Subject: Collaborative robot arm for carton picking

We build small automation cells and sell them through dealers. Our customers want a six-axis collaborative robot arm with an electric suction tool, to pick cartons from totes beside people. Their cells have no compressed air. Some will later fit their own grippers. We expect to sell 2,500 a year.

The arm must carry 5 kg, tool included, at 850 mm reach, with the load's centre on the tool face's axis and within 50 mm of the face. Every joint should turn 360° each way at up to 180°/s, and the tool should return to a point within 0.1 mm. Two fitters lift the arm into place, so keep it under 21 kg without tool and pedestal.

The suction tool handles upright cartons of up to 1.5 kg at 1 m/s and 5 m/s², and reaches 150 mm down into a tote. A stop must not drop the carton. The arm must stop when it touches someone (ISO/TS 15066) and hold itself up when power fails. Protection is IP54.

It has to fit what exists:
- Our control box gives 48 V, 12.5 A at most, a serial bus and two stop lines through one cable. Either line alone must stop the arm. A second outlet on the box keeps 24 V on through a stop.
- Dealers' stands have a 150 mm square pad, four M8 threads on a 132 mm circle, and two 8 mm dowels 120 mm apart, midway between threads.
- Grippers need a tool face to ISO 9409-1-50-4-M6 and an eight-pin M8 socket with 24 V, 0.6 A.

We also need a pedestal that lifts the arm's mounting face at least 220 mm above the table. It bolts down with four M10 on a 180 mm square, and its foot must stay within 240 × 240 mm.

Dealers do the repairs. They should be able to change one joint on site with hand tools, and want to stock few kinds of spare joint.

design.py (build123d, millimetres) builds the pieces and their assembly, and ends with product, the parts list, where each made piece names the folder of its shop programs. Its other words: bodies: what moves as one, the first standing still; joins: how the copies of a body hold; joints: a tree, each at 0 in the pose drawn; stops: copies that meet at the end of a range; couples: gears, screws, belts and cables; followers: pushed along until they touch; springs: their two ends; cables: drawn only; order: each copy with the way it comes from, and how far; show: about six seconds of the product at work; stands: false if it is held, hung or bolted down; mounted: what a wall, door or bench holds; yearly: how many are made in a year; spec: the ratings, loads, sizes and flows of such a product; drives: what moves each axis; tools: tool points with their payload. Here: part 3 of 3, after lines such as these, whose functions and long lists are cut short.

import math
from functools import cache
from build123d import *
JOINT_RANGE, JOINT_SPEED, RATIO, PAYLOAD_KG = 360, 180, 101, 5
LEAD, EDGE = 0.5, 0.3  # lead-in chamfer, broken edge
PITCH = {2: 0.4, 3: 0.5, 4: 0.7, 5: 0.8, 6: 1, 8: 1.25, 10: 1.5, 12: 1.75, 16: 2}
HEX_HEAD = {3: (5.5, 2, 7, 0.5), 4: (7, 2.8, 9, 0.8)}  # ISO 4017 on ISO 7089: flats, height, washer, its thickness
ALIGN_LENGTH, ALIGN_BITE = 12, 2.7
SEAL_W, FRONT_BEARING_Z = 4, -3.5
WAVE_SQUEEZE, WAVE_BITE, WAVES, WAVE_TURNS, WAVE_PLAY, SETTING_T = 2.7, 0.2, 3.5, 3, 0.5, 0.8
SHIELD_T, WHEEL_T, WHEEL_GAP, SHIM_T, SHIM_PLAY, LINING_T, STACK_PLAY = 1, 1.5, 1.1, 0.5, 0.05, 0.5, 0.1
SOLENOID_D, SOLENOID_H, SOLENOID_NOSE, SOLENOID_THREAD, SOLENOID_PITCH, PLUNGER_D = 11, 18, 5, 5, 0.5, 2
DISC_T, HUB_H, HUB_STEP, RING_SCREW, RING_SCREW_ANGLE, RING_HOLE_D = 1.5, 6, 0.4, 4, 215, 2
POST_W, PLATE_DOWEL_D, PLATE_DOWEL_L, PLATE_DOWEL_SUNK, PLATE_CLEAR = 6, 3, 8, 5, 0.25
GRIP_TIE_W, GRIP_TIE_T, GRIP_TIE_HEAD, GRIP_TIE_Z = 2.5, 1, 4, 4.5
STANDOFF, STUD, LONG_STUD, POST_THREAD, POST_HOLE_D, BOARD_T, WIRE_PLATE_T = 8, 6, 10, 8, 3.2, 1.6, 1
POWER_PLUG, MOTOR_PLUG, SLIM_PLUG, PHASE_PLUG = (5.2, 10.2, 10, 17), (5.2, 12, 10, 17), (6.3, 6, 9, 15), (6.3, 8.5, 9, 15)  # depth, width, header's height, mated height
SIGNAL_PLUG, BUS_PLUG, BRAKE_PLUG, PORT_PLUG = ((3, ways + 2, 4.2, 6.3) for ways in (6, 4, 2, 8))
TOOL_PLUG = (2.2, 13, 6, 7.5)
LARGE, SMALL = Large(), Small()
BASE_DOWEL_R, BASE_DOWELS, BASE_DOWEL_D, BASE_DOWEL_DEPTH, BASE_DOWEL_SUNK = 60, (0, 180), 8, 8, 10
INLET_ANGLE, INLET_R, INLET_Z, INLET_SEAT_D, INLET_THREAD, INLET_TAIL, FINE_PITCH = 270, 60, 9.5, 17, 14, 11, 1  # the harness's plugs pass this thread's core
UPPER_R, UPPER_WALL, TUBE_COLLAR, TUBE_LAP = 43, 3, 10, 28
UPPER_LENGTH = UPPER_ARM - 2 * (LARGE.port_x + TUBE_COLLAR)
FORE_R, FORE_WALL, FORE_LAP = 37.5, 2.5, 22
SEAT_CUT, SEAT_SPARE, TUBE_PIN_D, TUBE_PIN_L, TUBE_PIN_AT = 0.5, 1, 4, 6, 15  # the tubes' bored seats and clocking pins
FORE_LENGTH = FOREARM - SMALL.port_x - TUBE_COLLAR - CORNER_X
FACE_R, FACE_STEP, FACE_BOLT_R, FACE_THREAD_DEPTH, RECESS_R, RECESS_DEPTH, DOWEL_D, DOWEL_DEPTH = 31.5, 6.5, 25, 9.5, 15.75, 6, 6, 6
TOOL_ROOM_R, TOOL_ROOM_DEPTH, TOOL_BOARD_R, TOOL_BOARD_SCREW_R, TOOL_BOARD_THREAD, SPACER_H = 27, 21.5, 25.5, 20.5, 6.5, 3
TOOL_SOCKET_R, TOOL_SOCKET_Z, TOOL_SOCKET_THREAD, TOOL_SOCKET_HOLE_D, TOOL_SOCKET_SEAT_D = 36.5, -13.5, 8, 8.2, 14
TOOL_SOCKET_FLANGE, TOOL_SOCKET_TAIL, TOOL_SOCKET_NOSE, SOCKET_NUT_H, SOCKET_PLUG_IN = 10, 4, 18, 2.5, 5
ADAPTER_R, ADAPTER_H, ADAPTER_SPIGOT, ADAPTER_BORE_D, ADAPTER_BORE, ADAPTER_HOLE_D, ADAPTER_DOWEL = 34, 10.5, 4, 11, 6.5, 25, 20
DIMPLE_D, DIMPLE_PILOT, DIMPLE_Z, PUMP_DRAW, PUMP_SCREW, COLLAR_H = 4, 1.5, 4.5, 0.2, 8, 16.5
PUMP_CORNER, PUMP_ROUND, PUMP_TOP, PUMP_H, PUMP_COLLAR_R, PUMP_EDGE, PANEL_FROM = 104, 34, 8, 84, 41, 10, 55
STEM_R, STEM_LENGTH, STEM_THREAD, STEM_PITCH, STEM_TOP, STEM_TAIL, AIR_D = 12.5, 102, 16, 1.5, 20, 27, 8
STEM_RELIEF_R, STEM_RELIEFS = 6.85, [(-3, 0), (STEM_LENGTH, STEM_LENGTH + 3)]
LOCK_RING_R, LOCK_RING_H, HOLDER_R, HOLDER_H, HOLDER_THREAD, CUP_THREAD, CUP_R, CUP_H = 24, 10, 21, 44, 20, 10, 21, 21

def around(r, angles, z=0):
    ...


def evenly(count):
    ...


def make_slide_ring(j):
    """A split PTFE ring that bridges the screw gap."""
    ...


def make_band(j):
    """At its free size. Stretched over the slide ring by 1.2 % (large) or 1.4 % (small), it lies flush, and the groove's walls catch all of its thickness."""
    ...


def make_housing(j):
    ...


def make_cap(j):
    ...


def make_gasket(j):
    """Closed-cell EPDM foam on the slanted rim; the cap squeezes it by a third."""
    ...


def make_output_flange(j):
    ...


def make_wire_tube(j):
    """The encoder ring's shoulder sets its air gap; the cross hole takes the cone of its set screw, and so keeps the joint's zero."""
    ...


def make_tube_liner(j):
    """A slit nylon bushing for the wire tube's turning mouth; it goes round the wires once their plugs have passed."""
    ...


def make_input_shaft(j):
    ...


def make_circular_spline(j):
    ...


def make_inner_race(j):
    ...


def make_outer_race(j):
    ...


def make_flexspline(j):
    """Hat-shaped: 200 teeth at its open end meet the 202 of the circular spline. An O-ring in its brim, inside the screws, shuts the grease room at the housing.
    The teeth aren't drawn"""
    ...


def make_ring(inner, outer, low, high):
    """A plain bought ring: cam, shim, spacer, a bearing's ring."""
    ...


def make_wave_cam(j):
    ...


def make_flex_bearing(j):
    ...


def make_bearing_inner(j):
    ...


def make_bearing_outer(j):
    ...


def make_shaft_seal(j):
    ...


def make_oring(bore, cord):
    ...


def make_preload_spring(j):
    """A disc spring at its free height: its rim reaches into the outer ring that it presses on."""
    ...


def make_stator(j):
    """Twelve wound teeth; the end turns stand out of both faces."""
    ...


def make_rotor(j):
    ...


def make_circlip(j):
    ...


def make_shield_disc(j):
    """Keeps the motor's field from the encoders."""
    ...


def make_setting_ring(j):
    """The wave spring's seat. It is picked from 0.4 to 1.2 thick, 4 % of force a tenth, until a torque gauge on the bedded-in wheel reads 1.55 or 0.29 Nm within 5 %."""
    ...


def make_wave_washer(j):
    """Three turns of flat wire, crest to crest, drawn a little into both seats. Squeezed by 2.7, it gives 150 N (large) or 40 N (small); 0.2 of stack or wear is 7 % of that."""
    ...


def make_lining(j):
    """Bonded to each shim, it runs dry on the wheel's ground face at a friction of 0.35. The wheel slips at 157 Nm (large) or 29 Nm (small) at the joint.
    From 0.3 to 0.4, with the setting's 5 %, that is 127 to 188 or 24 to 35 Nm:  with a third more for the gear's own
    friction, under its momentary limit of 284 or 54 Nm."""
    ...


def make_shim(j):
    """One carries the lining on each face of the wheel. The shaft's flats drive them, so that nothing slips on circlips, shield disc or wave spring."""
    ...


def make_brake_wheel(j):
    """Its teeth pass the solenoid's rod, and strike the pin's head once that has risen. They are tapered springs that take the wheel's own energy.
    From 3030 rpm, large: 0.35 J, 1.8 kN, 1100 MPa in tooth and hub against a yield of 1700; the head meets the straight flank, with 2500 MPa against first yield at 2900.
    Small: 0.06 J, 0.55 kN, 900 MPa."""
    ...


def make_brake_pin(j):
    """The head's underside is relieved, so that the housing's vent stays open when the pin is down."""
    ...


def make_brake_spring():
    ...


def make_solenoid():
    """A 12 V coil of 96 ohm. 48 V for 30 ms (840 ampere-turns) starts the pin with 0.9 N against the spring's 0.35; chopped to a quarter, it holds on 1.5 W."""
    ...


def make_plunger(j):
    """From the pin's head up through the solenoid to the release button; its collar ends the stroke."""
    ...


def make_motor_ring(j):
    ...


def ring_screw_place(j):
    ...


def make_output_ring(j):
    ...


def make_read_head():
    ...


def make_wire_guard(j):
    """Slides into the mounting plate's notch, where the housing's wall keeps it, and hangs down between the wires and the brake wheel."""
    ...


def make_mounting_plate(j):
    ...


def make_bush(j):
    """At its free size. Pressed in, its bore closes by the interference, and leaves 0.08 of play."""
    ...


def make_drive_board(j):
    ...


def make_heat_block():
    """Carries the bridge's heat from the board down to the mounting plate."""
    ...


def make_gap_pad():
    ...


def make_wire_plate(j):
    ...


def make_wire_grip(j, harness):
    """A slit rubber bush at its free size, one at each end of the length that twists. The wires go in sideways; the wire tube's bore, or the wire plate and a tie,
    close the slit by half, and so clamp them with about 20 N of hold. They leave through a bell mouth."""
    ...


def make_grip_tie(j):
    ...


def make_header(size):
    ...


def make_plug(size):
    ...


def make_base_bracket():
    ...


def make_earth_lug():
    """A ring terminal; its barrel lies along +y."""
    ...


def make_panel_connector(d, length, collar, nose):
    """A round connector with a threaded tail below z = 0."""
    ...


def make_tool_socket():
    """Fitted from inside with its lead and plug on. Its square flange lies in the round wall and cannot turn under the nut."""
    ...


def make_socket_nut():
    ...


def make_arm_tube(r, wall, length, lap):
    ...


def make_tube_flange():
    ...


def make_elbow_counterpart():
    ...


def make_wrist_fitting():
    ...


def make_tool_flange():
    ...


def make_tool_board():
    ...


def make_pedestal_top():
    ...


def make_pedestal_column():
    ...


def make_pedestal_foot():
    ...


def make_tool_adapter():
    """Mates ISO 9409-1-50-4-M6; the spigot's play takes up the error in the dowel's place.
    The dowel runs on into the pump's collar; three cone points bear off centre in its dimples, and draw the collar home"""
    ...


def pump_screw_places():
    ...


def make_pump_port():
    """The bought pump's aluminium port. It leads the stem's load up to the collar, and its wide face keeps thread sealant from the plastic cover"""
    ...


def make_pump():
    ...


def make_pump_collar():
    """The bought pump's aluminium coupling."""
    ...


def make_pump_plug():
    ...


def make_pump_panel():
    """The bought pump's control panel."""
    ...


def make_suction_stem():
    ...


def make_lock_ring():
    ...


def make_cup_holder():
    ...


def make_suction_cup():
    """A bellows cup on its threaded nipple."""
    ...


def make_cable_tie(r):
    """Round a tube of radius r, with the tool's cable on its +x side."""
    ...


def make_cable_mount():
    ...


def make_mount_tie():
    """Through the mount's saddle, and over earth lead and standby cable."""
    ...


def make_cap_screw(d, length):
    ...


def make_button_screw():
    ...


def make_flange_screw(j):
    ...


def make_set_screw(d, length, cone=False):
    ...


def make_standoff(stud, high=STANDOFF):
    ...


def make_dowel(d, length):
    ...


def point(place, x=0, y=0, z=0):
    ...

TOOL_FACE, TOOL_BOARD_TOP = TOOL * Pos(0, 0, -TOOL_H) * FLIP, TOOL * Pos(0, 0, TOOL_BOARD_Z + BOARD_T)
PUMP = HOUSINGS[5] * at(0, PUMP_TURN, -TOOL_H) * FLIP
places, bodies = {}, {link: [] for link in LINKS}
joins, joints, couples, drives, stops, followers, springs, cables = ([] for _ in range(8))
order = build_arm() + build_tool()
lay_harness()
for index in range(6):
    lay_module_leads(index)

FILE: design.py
def copies(piece, shape):
    return [place * shape for place in places[piece]]


if __name__ == "__main__":
    assembly = Compound(children=[
        *copies("Base bracket", make_base_bracket()),  # Base bracket
        *copies("Upper tube", make_arm_tube(UPPER_R, UPPER_WALL, UPPER_LENGTH, TUBE_LAP)),  # Upper tube
        *copies("Tube flange", make_tube_flange()),  # Tube flange
        *copies("Elbow counterpart", make_elbow_counterpart()),  # Elbow counterpart
        *copies("Forearm tube", make_arm_tube(FORE_R, FORE_WALL, FORE_LENGTH, FORE_LAP)),  # Forearm tube
        *copies("Wrist fitting", make_wrist_fitting()),  # Wrist fitting
        *copies("Tool flange", make_tool_flange()),  # Tool flange
        *copies("Tool board", make_tool_board()),  # Tool board
        *copies("Large housing", make_housing(LARGE)),  # Large housing
        *copies("Large cap", make_cap(LARGE)),  # Large cap
        *copies("Large gasket", make_gasket(LARGE)),  # Large gasket
        *copies("Large output flange", make_output_flange(LARGE)),  # Large output flange
        *copies("Large wire tube", make_wire_tube(LARGE)),  # Large wire tube
        *copies("Large input shaft", make_input_shaft(LARGE)),  # Large input shaft
        *copies("Large circular spline", make_circular_spline(LARGE)),  # Large circular spline
        *copies("Large inner race", make_inner_race(LARGE)),  # Large inner race
        *copies("Large outer race", make_outer_race(LARGE)),  # Large outer race
        *copies("Large flexspline", make_flexspline(LARGE)),  # Large flexspline
        *copies("Large wave cam", make_wave_cam(LARGE)),  # Large wave cam
        *copies("Large flex bearing", make_flex_bearing(LARGE)),  # Large flex bearing
        *copies("Large bearing inner ring", make_bearing_inner(LARGE)),  # Large bearing inner ring
        *copies("Large bearing outer ring", make_bearing_outer(LARGE)),  # Large bearing outer ring
        *copies("Large preload spring", make_preload_spring(LARGE)),  # Large preload spring
        *copies("Large shaft seal", make_shaft_seal(LARGE)),  # Large shaft seal
        *copies("Large O ring", make_oring(*LARGE.oring)),  # Large O ring
        *copies("Large brim O ring", make_oring(*LARGE.brim_oring)),  # Large brim O ring
        *copies("Large stator", make_stator(LARGE)),  # Large stator
        *copies("Large rotor", make_rotor(LARGE)),  # Large rotor
        *copies("Large circlip", make_circlip(LARGE)),  # Large circlip
        *copies("Large shield disc", make_shield_disc(LARGE)),  # Large shield disc
        *copies("Large wave washer", make_wave_washer(LARGE)),  # Large wave washer
        *copies("Large brake wheel", make_brake_wheel(LARGE)),  # Large brake wheel
        *copies("Large shim", make_shim(LARGE)),  # Large shim
        *copies("Large lining", make_lining(LARGE)),  # Large lining
        *copies("Large setting ring", make_setting_ring(LARGE)),  # Large setting ring
        *copies("Large solenoid", make_solenoid()),  # Large solenoid
        *copies("Large plunger", make_plunger(LARGE)),  # Large plunger
        *copies("Large motor encoder ring", make_motor_ring(LARGE)),  # Large motor encoder ring
        *copies("Large output encoder ring", make_output_ring(LARGE)),  # Large output encoder ring
        *copies("Large mounting plate", make_mounting_plate(LARGE)),  # Large mounting plate
        *copies("Large wire guard", make_wire_guard(LARGE)),  # Large wire guard
        *copies("Large bush", make_bush(LARGE)),  # Large bush
        *copies("Large drive board", make_drive_board(LARGE)),  # Large drive board
        *copies("Large wire plate", make_wire_plate(LARGE)),  # Large wire plate
        *copies("Large wire grip", make_wire_grip(LARGE, LARGE)),  # Large wire grip
        *copies("Large grip tie", make_grip_tie(LARGE)),  # Large grip tie
        *copies("Large slide ring", make_slide_ring(LARGE)),  # Large slide ring
        *copies("Large band", make_band(LARGE)),  # Large band
        *copies("Large gear screw", make_cap_screw(LARGE.screw, LARGE.gear_screw)),  # Large gear screw
        *copies("Large flange screw", make_flange_screw(LARGE)),  # Large flange screw
        *copies("Small housing", make_housing(SMALL)),  # Small housing
        *copies("Small cap", make_cap(SMALL)),  # Small cap
        *copies("Small gasket", make_gasket(SMALL)),  # Small gasket
        *copies("Small output flange", make_output_flange(SMALL)),  # Small output flange
        *copies("Small wire tube", make_wire_tube(SMALL)),  # Small wire tube
        *copies("Small input shaft", make_input_shaft(SMALL)),  # Small input shaft
        *copies("Small circular spline", make_circular_spline(SMALL)),  # Small circular spline
        *copies("Small inner race", make_inner_race(SMALL)),  # Small inner race
        *copies("Small outer race", make_outer_race(SMALL)),  # Small outer race
        *copies("Small flexspline", make_flexspline(SMALL)),  # Small flexspline
        *copies("Small wave cam", make_wave_cam(SMALL)),  # Small wave cam
        *copies("Small flex bearing", make_flex_bearing(SMALL)),  # Small flex bearing
        *copies("Small bearing inner ring", make_bearing_inner(SMALL)),  # Small bearing inner ring
        *copies("Small bearing outer ring", make_bearing_outer(SMALL)),  # Small bearing outer ring
        *copies("Small preload spring", make_preload_spring(SMALL)),  # Small preload spring
        *copies("Small shaft seal", make_shaft_seal(SMALL)),  # Small shaft seal
        *copies("Small O ring", make_oring(*SMALL.oring)),  # Small O ring
        *copies("Small brim O ring", make_oring(*SMALL.brim_oring)),  # Small brim O ring
        *copies("Small stator", make_stator(SMALL)),  # Small stator
        *copies("Small rotor", make_rotor(SMALL)),  # Small rotor
        *copies("Small circlip", make_circlip(SMALL)),  # Small circlip
        *copies("Small shield disc", make_shield_disc(SMALL)),  # Small shield disc
        *copies("Small wave washer", make_wave_washer(SMALL)),  # Small wave washer
        *copies("Small brake wheel", make_brake_wheel(SMALL)),  # Small brake wheel
        *copies("Small shim", make_shim(SMALL)),  # Small shim
        *copies("Small lining", make_lining(SMALL)),  # Small lining
        *copies("Small setting ring", make_setting_ring(SMALL)),  # Small setting ring
        *copies("Small solenoid", make_solenoid()),  # Small solenoid
        *copies("Small plunger", make_plunger(SMALL)),  # Small plunger
        *copies("Small motor encoder ring", make_motor_ring(SMALL)),  # Small motor encoder ring
        *copies("Small output encoder ring", make_output_ring(SMALL)),  # Small output encoder ring
        *copies("Small mounting plate", make_mounting_plate(SMALL)),  # Small mounting plate
        *copies("Small wire guard", make_wire_guard(SMALL)),  # Small wire guard
        *copies("Small bush", make_bush(SMALL)),  # Small bush
        *copies("Small drive board", make_drive_board(SMALL)),  # Small drive board
        *copies("Small wire plate", make_wire_plate(SMALL)),  # Small wire plate
        *copies("Small wire grip", make_wire_grip(SMALL, SMALL)),  # Small wire grip

        *copies("Small grip tie", make_grip_tie(SMALL)),  # Small grip tie
        *copies("Small slide ring", make_slide_ring(SMALL)),  # Small slide ring
        *copies("Small band", make_band(SMALL)),  # Small band
        *copies("Small gear screw", make_cap_screw(SMALL.screw, SMALL.gear_screw)),  # Small gear screw
        *copies("Small flange screw", make_flange_screw(SMALL)),  # Small flange screw
        *copies("Brake pin", make_brake_pin(SMALL)),  # Brake pin
        *copies("Large brake pin", make_brake_pin(LARGE)),  # Large brake pin
        *copies("Brake spring", make_brake_spring()),  # Brake spring
        *copies("Heat block", make_heat_block()),  # Heat block
        *copies("Gap pad", make_gap_pad()),  # Gap pad
        *copies("Elbow wire grip", make_wire_grip(LARGE, SMALL)),  # Elbow wire grip
        *copies("Tube liner", make_tube_liner(LARGE)),  # Tube liner
        *copies("Small tube liner", make_tube_liner(SMALL)),  # Small tube liner
        *copies("Motor read head", make_read_head()),  # Motor read head
        *copies("Output read head", make_read_head()),  # Output read head
        *copies("Power header", make_header(POWER_PLUG)),  # Power header
        *copies("Power plug", make_plug(POWER_PLUG)),  # Power plug
        *copies("Slim header", make_header(SLIM_PLUG)),  # Slim header
        *copies("Slim plug", make_plug(SLIM_PLUG)),  # Slim plug
        *copies("Motor header", make_header(MOTOR_PLUG)),  # Motor header
        *copies("Motor plug", make_plug(MOTOR_PLUG)),  # Motor plug
        *copies("Phase header", make_header(PHASE_PLUG)),  # Phase header
        *copies("Phase plug", make_plug(PHASE_PLUG)),  # Phase plug
        *copies("Bus header", make_header(BUS_PLUG)),  # Bus header
        *copies("Bus plug", make_plug(BUS_PLUG)),  # Bus plug
        *copies("Signal header", make_header(SIGNAL_PLUG)),  # Signal header
        *copies("Signal plug", make_plug(SIGNAL_PLUG)),  # Signal plug
        *copies("Brake header", make_header(BRAKE_PLUG)),  # Brake header
        *copies("Brake plug", make_plug(BRAKE_PLUG)),  # Brake plug
        *copies("Tool header", make_header(TOOL_PLUG)),  # Tool header
        *copies("Tool plug", make_plug(TOOL_PLUG)),  # Tool plug
        *copies("Port header", make_header(PORT_PLUG)),  # Port header
        *copies("Port plug", make_plug(PORT_PLUG)),  # Port plug
        *copies("Standoff", make_standoff(STUD)),  # Standoff
        *copies("Tall standoff", make_standoff(STUD, LARGE.top_standoff)),  # Tall standoff
        *copies("Plate standoff", make_standoff(LONG_STUD)),  # Plate standoff
        *copies("Board spacer", make_ring(1.6, 3, 0, SPACER_H)),  # Board spacer
        *copies("Base connector", make_panel_connector(INLET_THREAD, INLET_TAIL, INLET_SEAT_D - 1, 22)),  # Base connector
        *copies("Tool socket", make_tool_socket()),  # Tool socket
        *copies("Socket nut", make_socket_nut()),  # Socket nut
        *copies("Earth lug", make_earth_lug()),  # Earth lug
        *copies("Earth screw", make_cap_screw(4, 8)),  # Earth screw
        *copies("Cap screw", make_button_screw()),  # Cap screw
        *copies("Read head screw", make_cap_screw(2, 6)),  # Read head screw
        *copies("Encoder set screw", make_set_screw(3, RING_SCREW, cone=True)),  # Encoder set screw
        *copies("Alignment screw", make_set_screw(3, ALIGN_LENGTH)),  # Alignment screw
        *copies("Base bolt", make_cap_screw(8, 20)),  # Base bolt
        *copies("Tool board screw", make_cap_screw(3, 10)),  # Tool board screw
        *copies("Adapter screw", make_cap_screw(6, 12)),  # Adapter screw
        *copies("Pump set screw", make_set_screw(4, PUMP_SCREW, cone=True)),  # Pump set screw
        *copies("Dowel", make_dowel(DOWEL_D, ADAPTER_DOWEL)),  # Dowel
        *copies("Base dowel", make_dowel(BASE_DOWEL_D, 2 * BASE_DOWEL_D)),  # Base dowel
        *copies("Plate dowel", make_dowel(PLATE_DOWEL_D, PLATE_DOWEL_L)),  # Plate dowel
        *copies("Tube pin", make_dowel(TUBE_PIN_D, TUBE_PIN_L)),  # Tube pin
        *copies("Pedestal top", make_pedestal_top()),  # Pedestal top
        *copies("Pedestal column", make_pedestal_column()),  # Pedestal column
        *copies("Pedestal foot", make_pedestal_foot()),  # Pedestal foot
        *copies("Tool adapter", make_tool_adapter()),  # Tool adapter
        *copies("Vacuum pump", make_pump()),  # Vacuum pump
        *copies("Pump panel", make_pump_panel()),  # Pump panel
        *copies("Pump collar", make_pump_collar()),  # Pump collar
        *copies("Pump port", make_pump_port()),  # Pump port
        *copies("Pump plug", make_pump_plug()),  # Pump plug
        *copies("Suction stem", make_suction_stem()),  # Suction stem
        *copies("Lock ring", make_lock_ring()),  # Lock ring
        *copies("Cup holder", make_cup_holder()),  # Cup holder
        *copies("Suction cup", make_suction_cup()),  # Suction cup
        *copies("Upper tie", make_cable_tie(UPPER_R)),  # Upper tie
        *copies("Forearm tie", make_cable_tie(FORE_R)),  # Forearm tie
        *copies("Cable mount", make_cable_mount()),  # Cable mount
        *copies("Mount tie", make_mount_tie()),  # Mount tie
    ])


# ================================================================ the product
ALUMINIUM, BRIGHT, GREY, BLUE, DARK = "aluminium 6061-T6", "aluminium", "#77736e paint", "#a9cbe6 plastic", "#2e2b2d paint"


def made(name, material, finish, **more):
    return {name: {"folder": name.lower().replace(" ", "_"), "material": material, "finish": finish, **more}}


def bought(name, what, finish, material, grams, **more):
    return {name: {"bought": what, "finish": finish, "material": material, "grams": grams, **more}}


def thread(male, d, place, start, end, pitch=None):
    return {"male": male, "d": d, "pitch": pitch or PITCH[d], "from": point(place, z=start), "to": point(place, z=end)}


def module_pieces(j):
    n, g, shaft = j.name, j.grams, f"{2 * j.rotor_seat_r}"
    gear = f"strain wave reducer, hat type, size {j.frame}, 100:1, with sealed crossed roller bearing"
    motor = f"frameless servo motor {2 * j.stator_r} x {j.stack + 2 * j.end_turn}, 48 V, {j.motor_nm[0]} Nm rated, {j.motor_nm[1]} Nm and {j.amps} A peak, 3100 rpm"
    solenoid = f"tubular push solenoid 11 x 18, 96 ohm, pulled in at 48 V and held at 1.5 W, 3 mm stroke, for size {j.frame}"
    wave = (f"crest-to-crest wave spring washer {2 * (j.rotor_seat_r + WAVE_PLAY):g} x {2 * j.wave_r:g} x {j.wave_t}, "
            f"{j.shield_z - j.wave_z + WAVE_SQUEEZE:.1f} free, {j.wave_newtons} N at {j.shield_z - j.wave_z:.1f}")
    race_threads = [thread(False, j.screw, p, 0, 3 * j.screw) for p in around(j.output_bolt_r, evenly(j.output_bolts), j.gear_z + j.spline_h)]
    return {
        **made(f"{n} housing", "aluminium A380", GREY),
        **made(f"{n} cap", "PP", BLUE),
        **made(f"{n} gasket", "foam", "black rubber"),
        **made(f"{n} output flange", ALUMINIUM, BRIGHT),
        **made(f"{n} wire tube", "aluminium 7075-T6", BRIGHT),
        **made(f"{n} input shaft", "alloy steel 42CrMo4", "steel"),
        **made(f"{n} shield disc", "steel DC01", "zinc steel"),
        **made(f"{n} brake wheel", "alloy steel 42CrMo4", "steel"),
        **made(f"{n} shim", "spring steel", "steel"),
        **made(f"{n} wire guard", "PA6 V0", "black plastic"),
        **made(f"{n} mounting plate", "aluminium 5052-H32", BRIGHT),
        **made(f"{n} wire plate", "aluminium 5052-H32", BRIGHT),
        **made(f"{n} drive board", "FR4", "green plastic"),
        **made(f"{n} slide ring", "PTFE", "grey plastic", flexible=True),
        **made(f"{n} wire grip", "rubber NBR", "black rubber"),
        **made(f"{n} band", "rubber NBR", "black rubber"),
        **bought(f"{n} circular spline", gear, "steel", "ductile iron", g["spline"]),
        **bought(f"{n} inner race", gear, "steel", "bearing steel 100Cr6", g["inner"], threads=race_threads),
        **bought(f"{n} outer race", gear, "steel", "bearing steel 100Cr6", g["outer"]),
        **bought(f"{n} flexspline", gear, "steel", "alloy steel 42CrMo4", g["flexspline"]),
        **bought(f"{n} wave cam", gear, "blackened steel", "alloy steel 42CrMo4", g["cam"]),
        **bought(f"{n} flex bearing", gear, "steel", "bearing steel 100Cr6", g["flex bearing"]),
        **bought(f"{n} stator", motor, "copper", "electrical steel M270-35A", g["stator"]),
        **bought(f"{n} rotor", motor, "blackened steel", "mild steel S235", g["rotor"]),
        f"{n} bearing inner ring": {"bought": f"BEARING {j.bearing}"},
        f"{n} bearing outer ring": {"bought": f"BEARING {j.bearing}"},
        f"{n} O ring": {"bought": "ORING {}x{}".format(*j.oring)},
        f"{n} brim O ring": {"bought": "ORING {}x{}".format(*j.brim_oring)},
        f"{n} gear screw": {"bought": f"ISO4762 M{j.screw}x{j.gear_screw}"},
        **bought(f"{n} shaft seal", f"radial shaft seal {2 * j.seal_r} x {2 * j.bearing_r:g} x {SEAL_W} NBR", "black rubber", "rubber NBR", 2),
        **bought(f"{n} preload spring", f"bearing preload disc spring for a {2 * j.bearing_r:g} bore", "steel", "spring steel", g["preload spring"], flexible=True),
        **bought(f"{n} wave washer", wave, "steel", "spring steel", g["wave washer"], flexible=True),
        **bought(f"{n} setting ring", f"shim ring {shaft} x {2 * (j.wave_r + WAVE_PLAY):g}, from a set of 0.4 to 1.2", "steel", "spring steel", round(j.wave_r / 8, 1)),
        **bought(f"{n} lining", f"dry friction lining ring, phenolic, {2 * (j.rotor_seat_r + WAVE_PLAY):g} x {2 * j.lining_r} x {LINING_T}", "#5a4632 plastic", "bakelite", round(j.lining_r / 50, 1)),
        **bought(f"{n} grip tie", f"cable tie {GRIP_TIE_W} x 100", "white plastic", "PA6", 0.2, flexible=True),
        **bought(f"{n} circlip", f"circlip DIN 471 {shaft} x {j.clip_t}", "blackened steel", "spring steel", 1.5, flexible=True),
        **bought(f"{n} solenoid", solenoid, "zinc steel", "mild steel S235", 11, threads=[thread(True, SOLENOID_THREAD, Pos(), 0, -SOLENOID_NOSE, SOLENOID_PITCH)]),
        **bought(f"{n} plunger", solenoid, "steel", "stainless steel 430", 1),
        **bought(f"{n} motor encoder ring", f"incremental magnetic ring {2 * j.ring_r} on its hub", "blackened steel", "stainless steel 430", g["motor ring"]),
        **bought(f"{n} output encoder ring", f"absolute magnetic ring {2 * j.ring_r} on its hub", "blackened steel", "stainless steel 430", 0.9 * j.ring_r,
                 threads=[thread(False, 3, ring_screw_place(j), 0, -3)]),
        **bought(f"{n} bush", f"flanged plain bush {2 * j.bush_r:g} x {j.plate_t}", "#d8cf9a plastic", "acetal (POM)", 1),
        **bought(f"{n} flange screw", f"hexagon screw M{j.screw}x{j.bolt_length}, class {10.9 if j is LARGE else 8.8}, with captive washer, ISO 10644", "steel", "bolt steel 23MnB4", j.screw - 2,
                 threads=[thread(True, j.screw, Pos(), -HEX_HEAD[j.screw][3], -j.bolt_length)]),
    }


def connector_pieces(kind, what, finish, grams):
    return {**bought(f"{kind} header", f"board header, {what}", finish, "PA6 V0", grams), **bought(f"{kind} plug", f"keyed cable plug, {what}", finish, "PA6 V0", grams)}


def standoff_piece(name, stud, high=STANDOFF):
    return bought(name, f"hexagon spacer M3 x {high}, male-female, stud {stud}", "brass", "brass C360", high / 6,
                  threads=[thread(True, 3, Pos(), 0, -stud), thread(False, 3, Pos(), high, high - STUD - 1)])


def cone_screw_piece(name, d, length, grams):
    return bought(name, f"set screw with cone point, ISO 4027 M{d}x{length}", "blackened steel", "bolt steel 23MnB4", grams, threads=[thread(True, d, Pos(), 0, -length)])


def level(shoulder, elbow, **others):
    return {"shoulder": shoulder, "elbow": elbow, "wrist 1": shoulder + elbow, **{name.replace("_", " "): value for name, value in others.items()}}


product = {
    "name": "Six-axis collaborative robot arm, 5 kg, with suction tool",
    "yearly": 2500,
    "pieces": {
        **module_pieces(LARGE),
        **module_pieces(SMALL),
        **made("Pedestal top", "mild steel S235", DARK),
        **made("Pedestal column", "mild steel S235", DARK),
        **made("Pedestal foot", "mild steel S235", DARK),
        **made("Base bracket", ALUMINIUM, BRIGHT),
        **made("Upper tube", ALUMINIUM, BRIGHT),
        **made("Tube flange", ALUMINIUM, BRIGHT),
        **made("Elbow counterpart", "aluminium A356", GREY),
        **made("Forearm tube", ALUMINIUM, BRIGHT),
        **made("Wrist fitting", ALUMINIUM, BRIGHT),
        **made("Tool flange", ALUMINIUM, BRIGHT),
        **made("Tool board", "FR4", "green plastic"),
        **made("Brake pin", "alloy steel 42CrMo4", "steel"),
        **made("Large brake pin", "alloy steel 42CrMo4", "steel"),
        **made("Brake spring", "spring steel", "steel"),
        **made("Elbow wire grip", "rubber NBR", "black rubber"),
        **made("Heat block", ALUMINIUM, BRIGHT),
        **made("Tool adapter", ALUMINIUM, BRIGHT),
        **made("Suction stem", ALUMINIUM, BRIGHT, threads=[thread(True, STEM_THREAD, Pos(), STEM_RELIEFS[0][0], -STEM_TOP, STEM_PITCH),
                                                           thread(True, STEM_THREAD, Pos(), STEM_RELIEFS[1][1], STEM_LENGTH + STEM_TAIL, STEM_PITCH)]),
        **made("Lock ring", ALUMINIUM, BRIGHT, threads=[thread(False, STEM_THREAD, Pos(), 0, LOCK_RING_H, STEM_PITCH)]),
        **made("Cup holder", ALUMINIUM, "white paint", threads=[thread(False, STEM_THREAD, Pos(), 0, HOLDER_THREAD, STEM_PITCH)]),
        **bought("Motor read head", "incremental magnetic encoder read head 5 V 0.1 W", "black plastic", "PBT-GF30", 2),
        **bought("Output read head", "absolute magnetic encoder read head 5 V 0.5 W", "black plastic", "PBT-GF30", 2),
        **bought("Gap pad", "self-adhesive thermal gap pad", "#c9a0b8 plastic", "rubber", 0.5),
        **bought("Tube liner", f"slit nylon cable bushing for a {2 * LARGE.tube_bore:g} hole", "black plastic", "PA6", 0.4),
        **bought("Small tube liner", f"slit nylon cable bushing for a {2 * SMALL.tube_bore:g} hole", "black plastic", "PA6", 0.2),
        **connector_pieces("Power", "XT30, 2 ways, 15 A, solder cups to 16 AWG", "yellow plastic", 1),
        **connector_pieces("Motor", "MR30, 3 ways, 15 A, solder cups to 16 AWG", "yellow plastic", 1.3),
        **connector_pieces("Slim", "Nano-Fit, 2 ways, 2.5 mm pitch, 8 A, 26 to 20 AWG", "black plastic", 0.5),
        **connector_pieces("Phase", "Nano-Fit, 3 ways, 2.5 mm pitch, 6.5 A, 26 to 20 AWG", "black plastic", 0.7),
        **connector_pieces("Bus", "4 ways, 1 mm pitch, 1 A", "black plastic", 0.15),
        **connector_pieces("Signal", "6 ways, 1 mm pitch, 1 A", "white plastic", 0.2),
        **connector_pieces("Brake", "2 ways, 1 mm pitch, 1 A", "white plastic", 0.1),
        **connector_pieces("Tool", "Pico-Lock, 4 ways, 2 mm pitch, 6.5 A, 26 to 20 AWG, side entry", "black plastic", 0.3),
        **connector_pieces("Port", "8 ways, 1 mm pitch, 1 A, side entry", "white plastic", 0.3),
        **standoff_piece("Standoff", STUD),
        **standoff_piece("Tall standoff", STUD, LARGE.top_standoff),
        **standoff_piece("Plate standoff", LONG_STUD),
        **bought("Board spacer", f"nylon spacer M3 x {SPACER_H}", "white plastic", "PA6", 0.1),
        **bought("Base connector", "hybrid panel connector M14 x 1 with O-ring, 48 V 16 A supply inlet and four signal pins", "steel", "brass C360", 25, threads=[thread(True, INLET_THREAD, Pos(), 0, -INLET_TAIL, FINE_PITCH)]),
        **bought("Tool socket", "M8 panel socket, rear mounting, 8 pins, 24 V 0.6 A", "steel", "brass C360", 6,
                 threads=[thread(True, TOOL_SOCKET_THREAD, Pos(), TOOL_SOCKET_NOSE / 3, TOOL_SOCKET_NOSE, FINE_PITCH)]),
        **bought("Socket nut", "sealing panel nut M8 x 1", "steel", "brass C360", 1, threads=[thread(False, TOOL_SOCKET_THREAD, Pos(), 0, SOCKET_NUT_H, FINE_PITCH)]),
        **bought("Pump plug", "M8 cable plug, 8 pins, 1.5 A", "black plastic", "brass C360", 6, threads=[thread(False, TOOL_SOCKET_THREAD, Pos(), 0, SOCKET_PLUG_IN, FINE_PITCH)]),
        **bought("Earth lug", "crimp ring terminal M4, 2.5 mm2", "steel", "copper", 1),
        **bought("Vacuum pump", "electric vacuum pump for cobots 24 V 13 W", "#e6e3e0 plastic", "ABS", 485),
        **bought("Pump port", "electric vacuum pump for cobots 24 V 13 W", BRIGHT, ALUMINIUM, 105,
                 threads=[thread(False, STEM_THREAD, Pos(), PUMP_H, PUMP_H - STEM_TOP - 2, STEM_PITCH)]),
        **bought("Pump collar", "electric vacuum pump for cobots 24 V 13 W", BRIGHT, ALUMINIUM, 130,
                 threads=[thread(False, 4, p, 0, ADAPTER_R + EDGE - PUMP_COLLAR_R) for p in pump_screw_places()]),
        **bought("Pump panel", "electric vacuum pump for cobots 24 V 13 W", "#232a66 plastic", "ABS", 30),
        **bought("Suction cup", f"bellows suction cup {2 * CUP_R} with M10 nipple", "#2f8a55 plastic", "TPU", 18, threads=[thread(True, CUP_THREAD, Pos(), 0, -10)]),
        **bought("Upper tie", "cable tie 4.8 x 360", "black plastic", "PA6", 2, flexible=True),
        **bought("Forearm tie", "cable tie 4.8 x 300", "black plastic", "PA6", 2, flexible=True),
        **bought("Cable mount", "self-adhesive cable mount 28 x 28", "white plastic", "PA6", 2),
        **bought("Mount tie", f"cable tie {GRIP_TIE_W} x 100", "black plastic", "PA6", 0.2, flexible=True),
        # Every screw has a locking patch
        **bought("Cap screw", "sealing button head screw M3x8, with an O-ring under its head", "blackened steel", "bolt steel 23MnB4", 0.6, threads=[thread(True, 3, Pos(), 0, -8)]),
        **cone_screw_piece("Encoder set screw", 3, RING_SCREW, 0.15),
        **cone_screw_piece("Pump set screw", 4, PUMP_SCREW, 0.5),
        "Earth screw": {"bought": "ISO4762 M4x8"},
        "Read head screw": {"bought": "ISO4762 M2x6"},
        "Alignment screw": {"bought": f"ISO4026 M3x{ALIGN_LENGTH}"},
        "Base bolt": {"bought": "ISO4762 M8x20"},
        "Tool board screw": {"bought": "ISO4762 M3x10"},
        "Adapter screw": {"bought": "ISO4762 M6x12"},
        "Dowel": {"bought": f"ISO2338 {DOWEL_D}x{ADAPTER_DOWEL}"},
        "Plate dowel": {"bought": f"ISO2338 {PLATE_DOWEL_D}x{PLATE_DOWEL_L}"},
        "Tube pin": {"bought": f"ISO2338 {TUBE_PIN_D}x{TUBE_PIN_L}"},
        "Base dowel": {"bought": "ISO2338 8x16"},
    },
    "bodies": bodies,
    "joins": joins,
    "joints": joints,
    "stops": stops,
    "couples": couples,
    "followers": followers,
    "springs": springs,
    # At the joint: motor torque x 101 x 0.75, and no more than the gear's mean and peak ratings
    "drives": drives,
    "tools": [{"on": "Tool flange-1", "at": TOOL_FACE.position, "payload_kg": PAYLOAD_KG}],
    # Rails, all from the control box through the base connector: 48 V, 12.5 A at most, for bridges and logic; RUN_A, 48 V 0.8 A, the only supply of
    #   the six gate drivers and brake solenoids; RUN_B, 48 V 2 mA, which holds each controller's hardware break input off.
    #   By a 100 V converter each drive board makes 5 V (0.5 A), and from that 3.3 V (0.15 A); the tool board makes 3.3 V likewise and, by a second converter,
    #   0, 12 or 24 V (0.6 A) for the socket.
    # Stop: on the pendant's button the box slows the arm, and within 0.5 s its safety relay opens RUN_A and RUN_B, then the 48 V contactor. Either line alone
    #   shuts all bridges and lets all pins rise. Nothing in the arm joins them to the 48 V, so a turning motor cannot hold them up; a broken core stops the arm.
    # Braking energy goes to the box's dump resistor, on the arm's side of the contactor; a suppressor on each board takes what is left, at about 60 V.
    # Fuses on each drive board: bridge 6.3 A slow (large) or 4 A (small), logic 0.25 A, gate driver and solenoid 0.25 A slow; tool board 0.75 A. The wrists' outlet
    #   on the large board has 6.3 A slow. The supply's 12.5 A is twice the largest of them. The controller holds each large bridge, and the wrists together,
    #   to 4.5 A rms; the heaviest lift asks 9.5 A for under a second, which a slow fuse passes. The box fuses RUN_A and RUN_B at 1 A.
    # Harness: red 48 V and black ground from board to board (J1, J2): 16 AWG on 15 A plugs up to the elbow, and from its fused outlet (J9) 20 AWG on plugs of 6.5 A
    #   or more, as far as the tool board. The grey bus cable (J7, J8) has four cores of 28 AWG: the RS-485 pair, RUN_A and RUN_B; only the pair goes on to the
    #   tool board, whose plug takes its cores folded double. On every board a TVS array guards the pair. The pair ends in 120 ohm on the tool board and in
    #   the box, which also biases it. An earth lead bonds the base bracket.
    # Motors: a three-phase bridge on each drive board, 8.9 A rms rated and 13 A peak (large), or 2.7 and 4 A (small); yellow, blue and white wires from J3.
    # Brakes: a chopping switch on each board, 0.5 A to pull in, one joint after the other; red and black wires from J6.
    # Sensors: Kelvin-tapped shunts, supply divider and thermistor on each drive board, accelerometer on the tool board. There is no fan.
    # Vacuum pump: 24 V 0.55 A and its signals from the tool socket. The cable along the arm brings a standby 24 V from the box, which keeps the vacuum
    #   through a stop. Its loops allow half a turn each way of any one axis; as with any dressed arm, the cell's joint limits are set to suit.
    "cables": cables,
    "order": order,
    "show": [
        {"move": level(-30, -20, base=25, wrist_3=-180), "seconds": 1.6},
        {"move": level(-10, 0, base=25), "seconds": 0.8},
        {"move": level(0, 10, base=-60, wrist_2=40, wrist_3=0), "seconds": 1.4},
        {"move": level(-35, -10, base=-150, wrist_2=0, wrist_3=180), "seconds": 1.6},
        {"move": level(0, 0, base=0, wrist_3=0), "seconds": 2},
    ],
    "stands": False,
    "mounted": ["Pedestal foot-1"],
    "spec": {"grams": 18400 + 1100 + 8100, "volts": 48, "watts": 200, "ip": 54, "mates": [["Base bracket-1", "PCD 132"], ["Tool flange-1", "PCD 50"]],
             "loads": [{"on": "Tool flange-1", "newtons": 9.81 * PAYLOAD_KG, "way": [0, 0, -1]}],
             "flows": [{"of": "air", "bar": -0.75, "in": point(PUMP, z=PUMP_H + STEM_LENGTH + LOCK_RING_H + HOLDER_H + 3), "out": point(PUMP, z=PUMP_H - STEM_TOP + 1), "bore": 4}]},
}
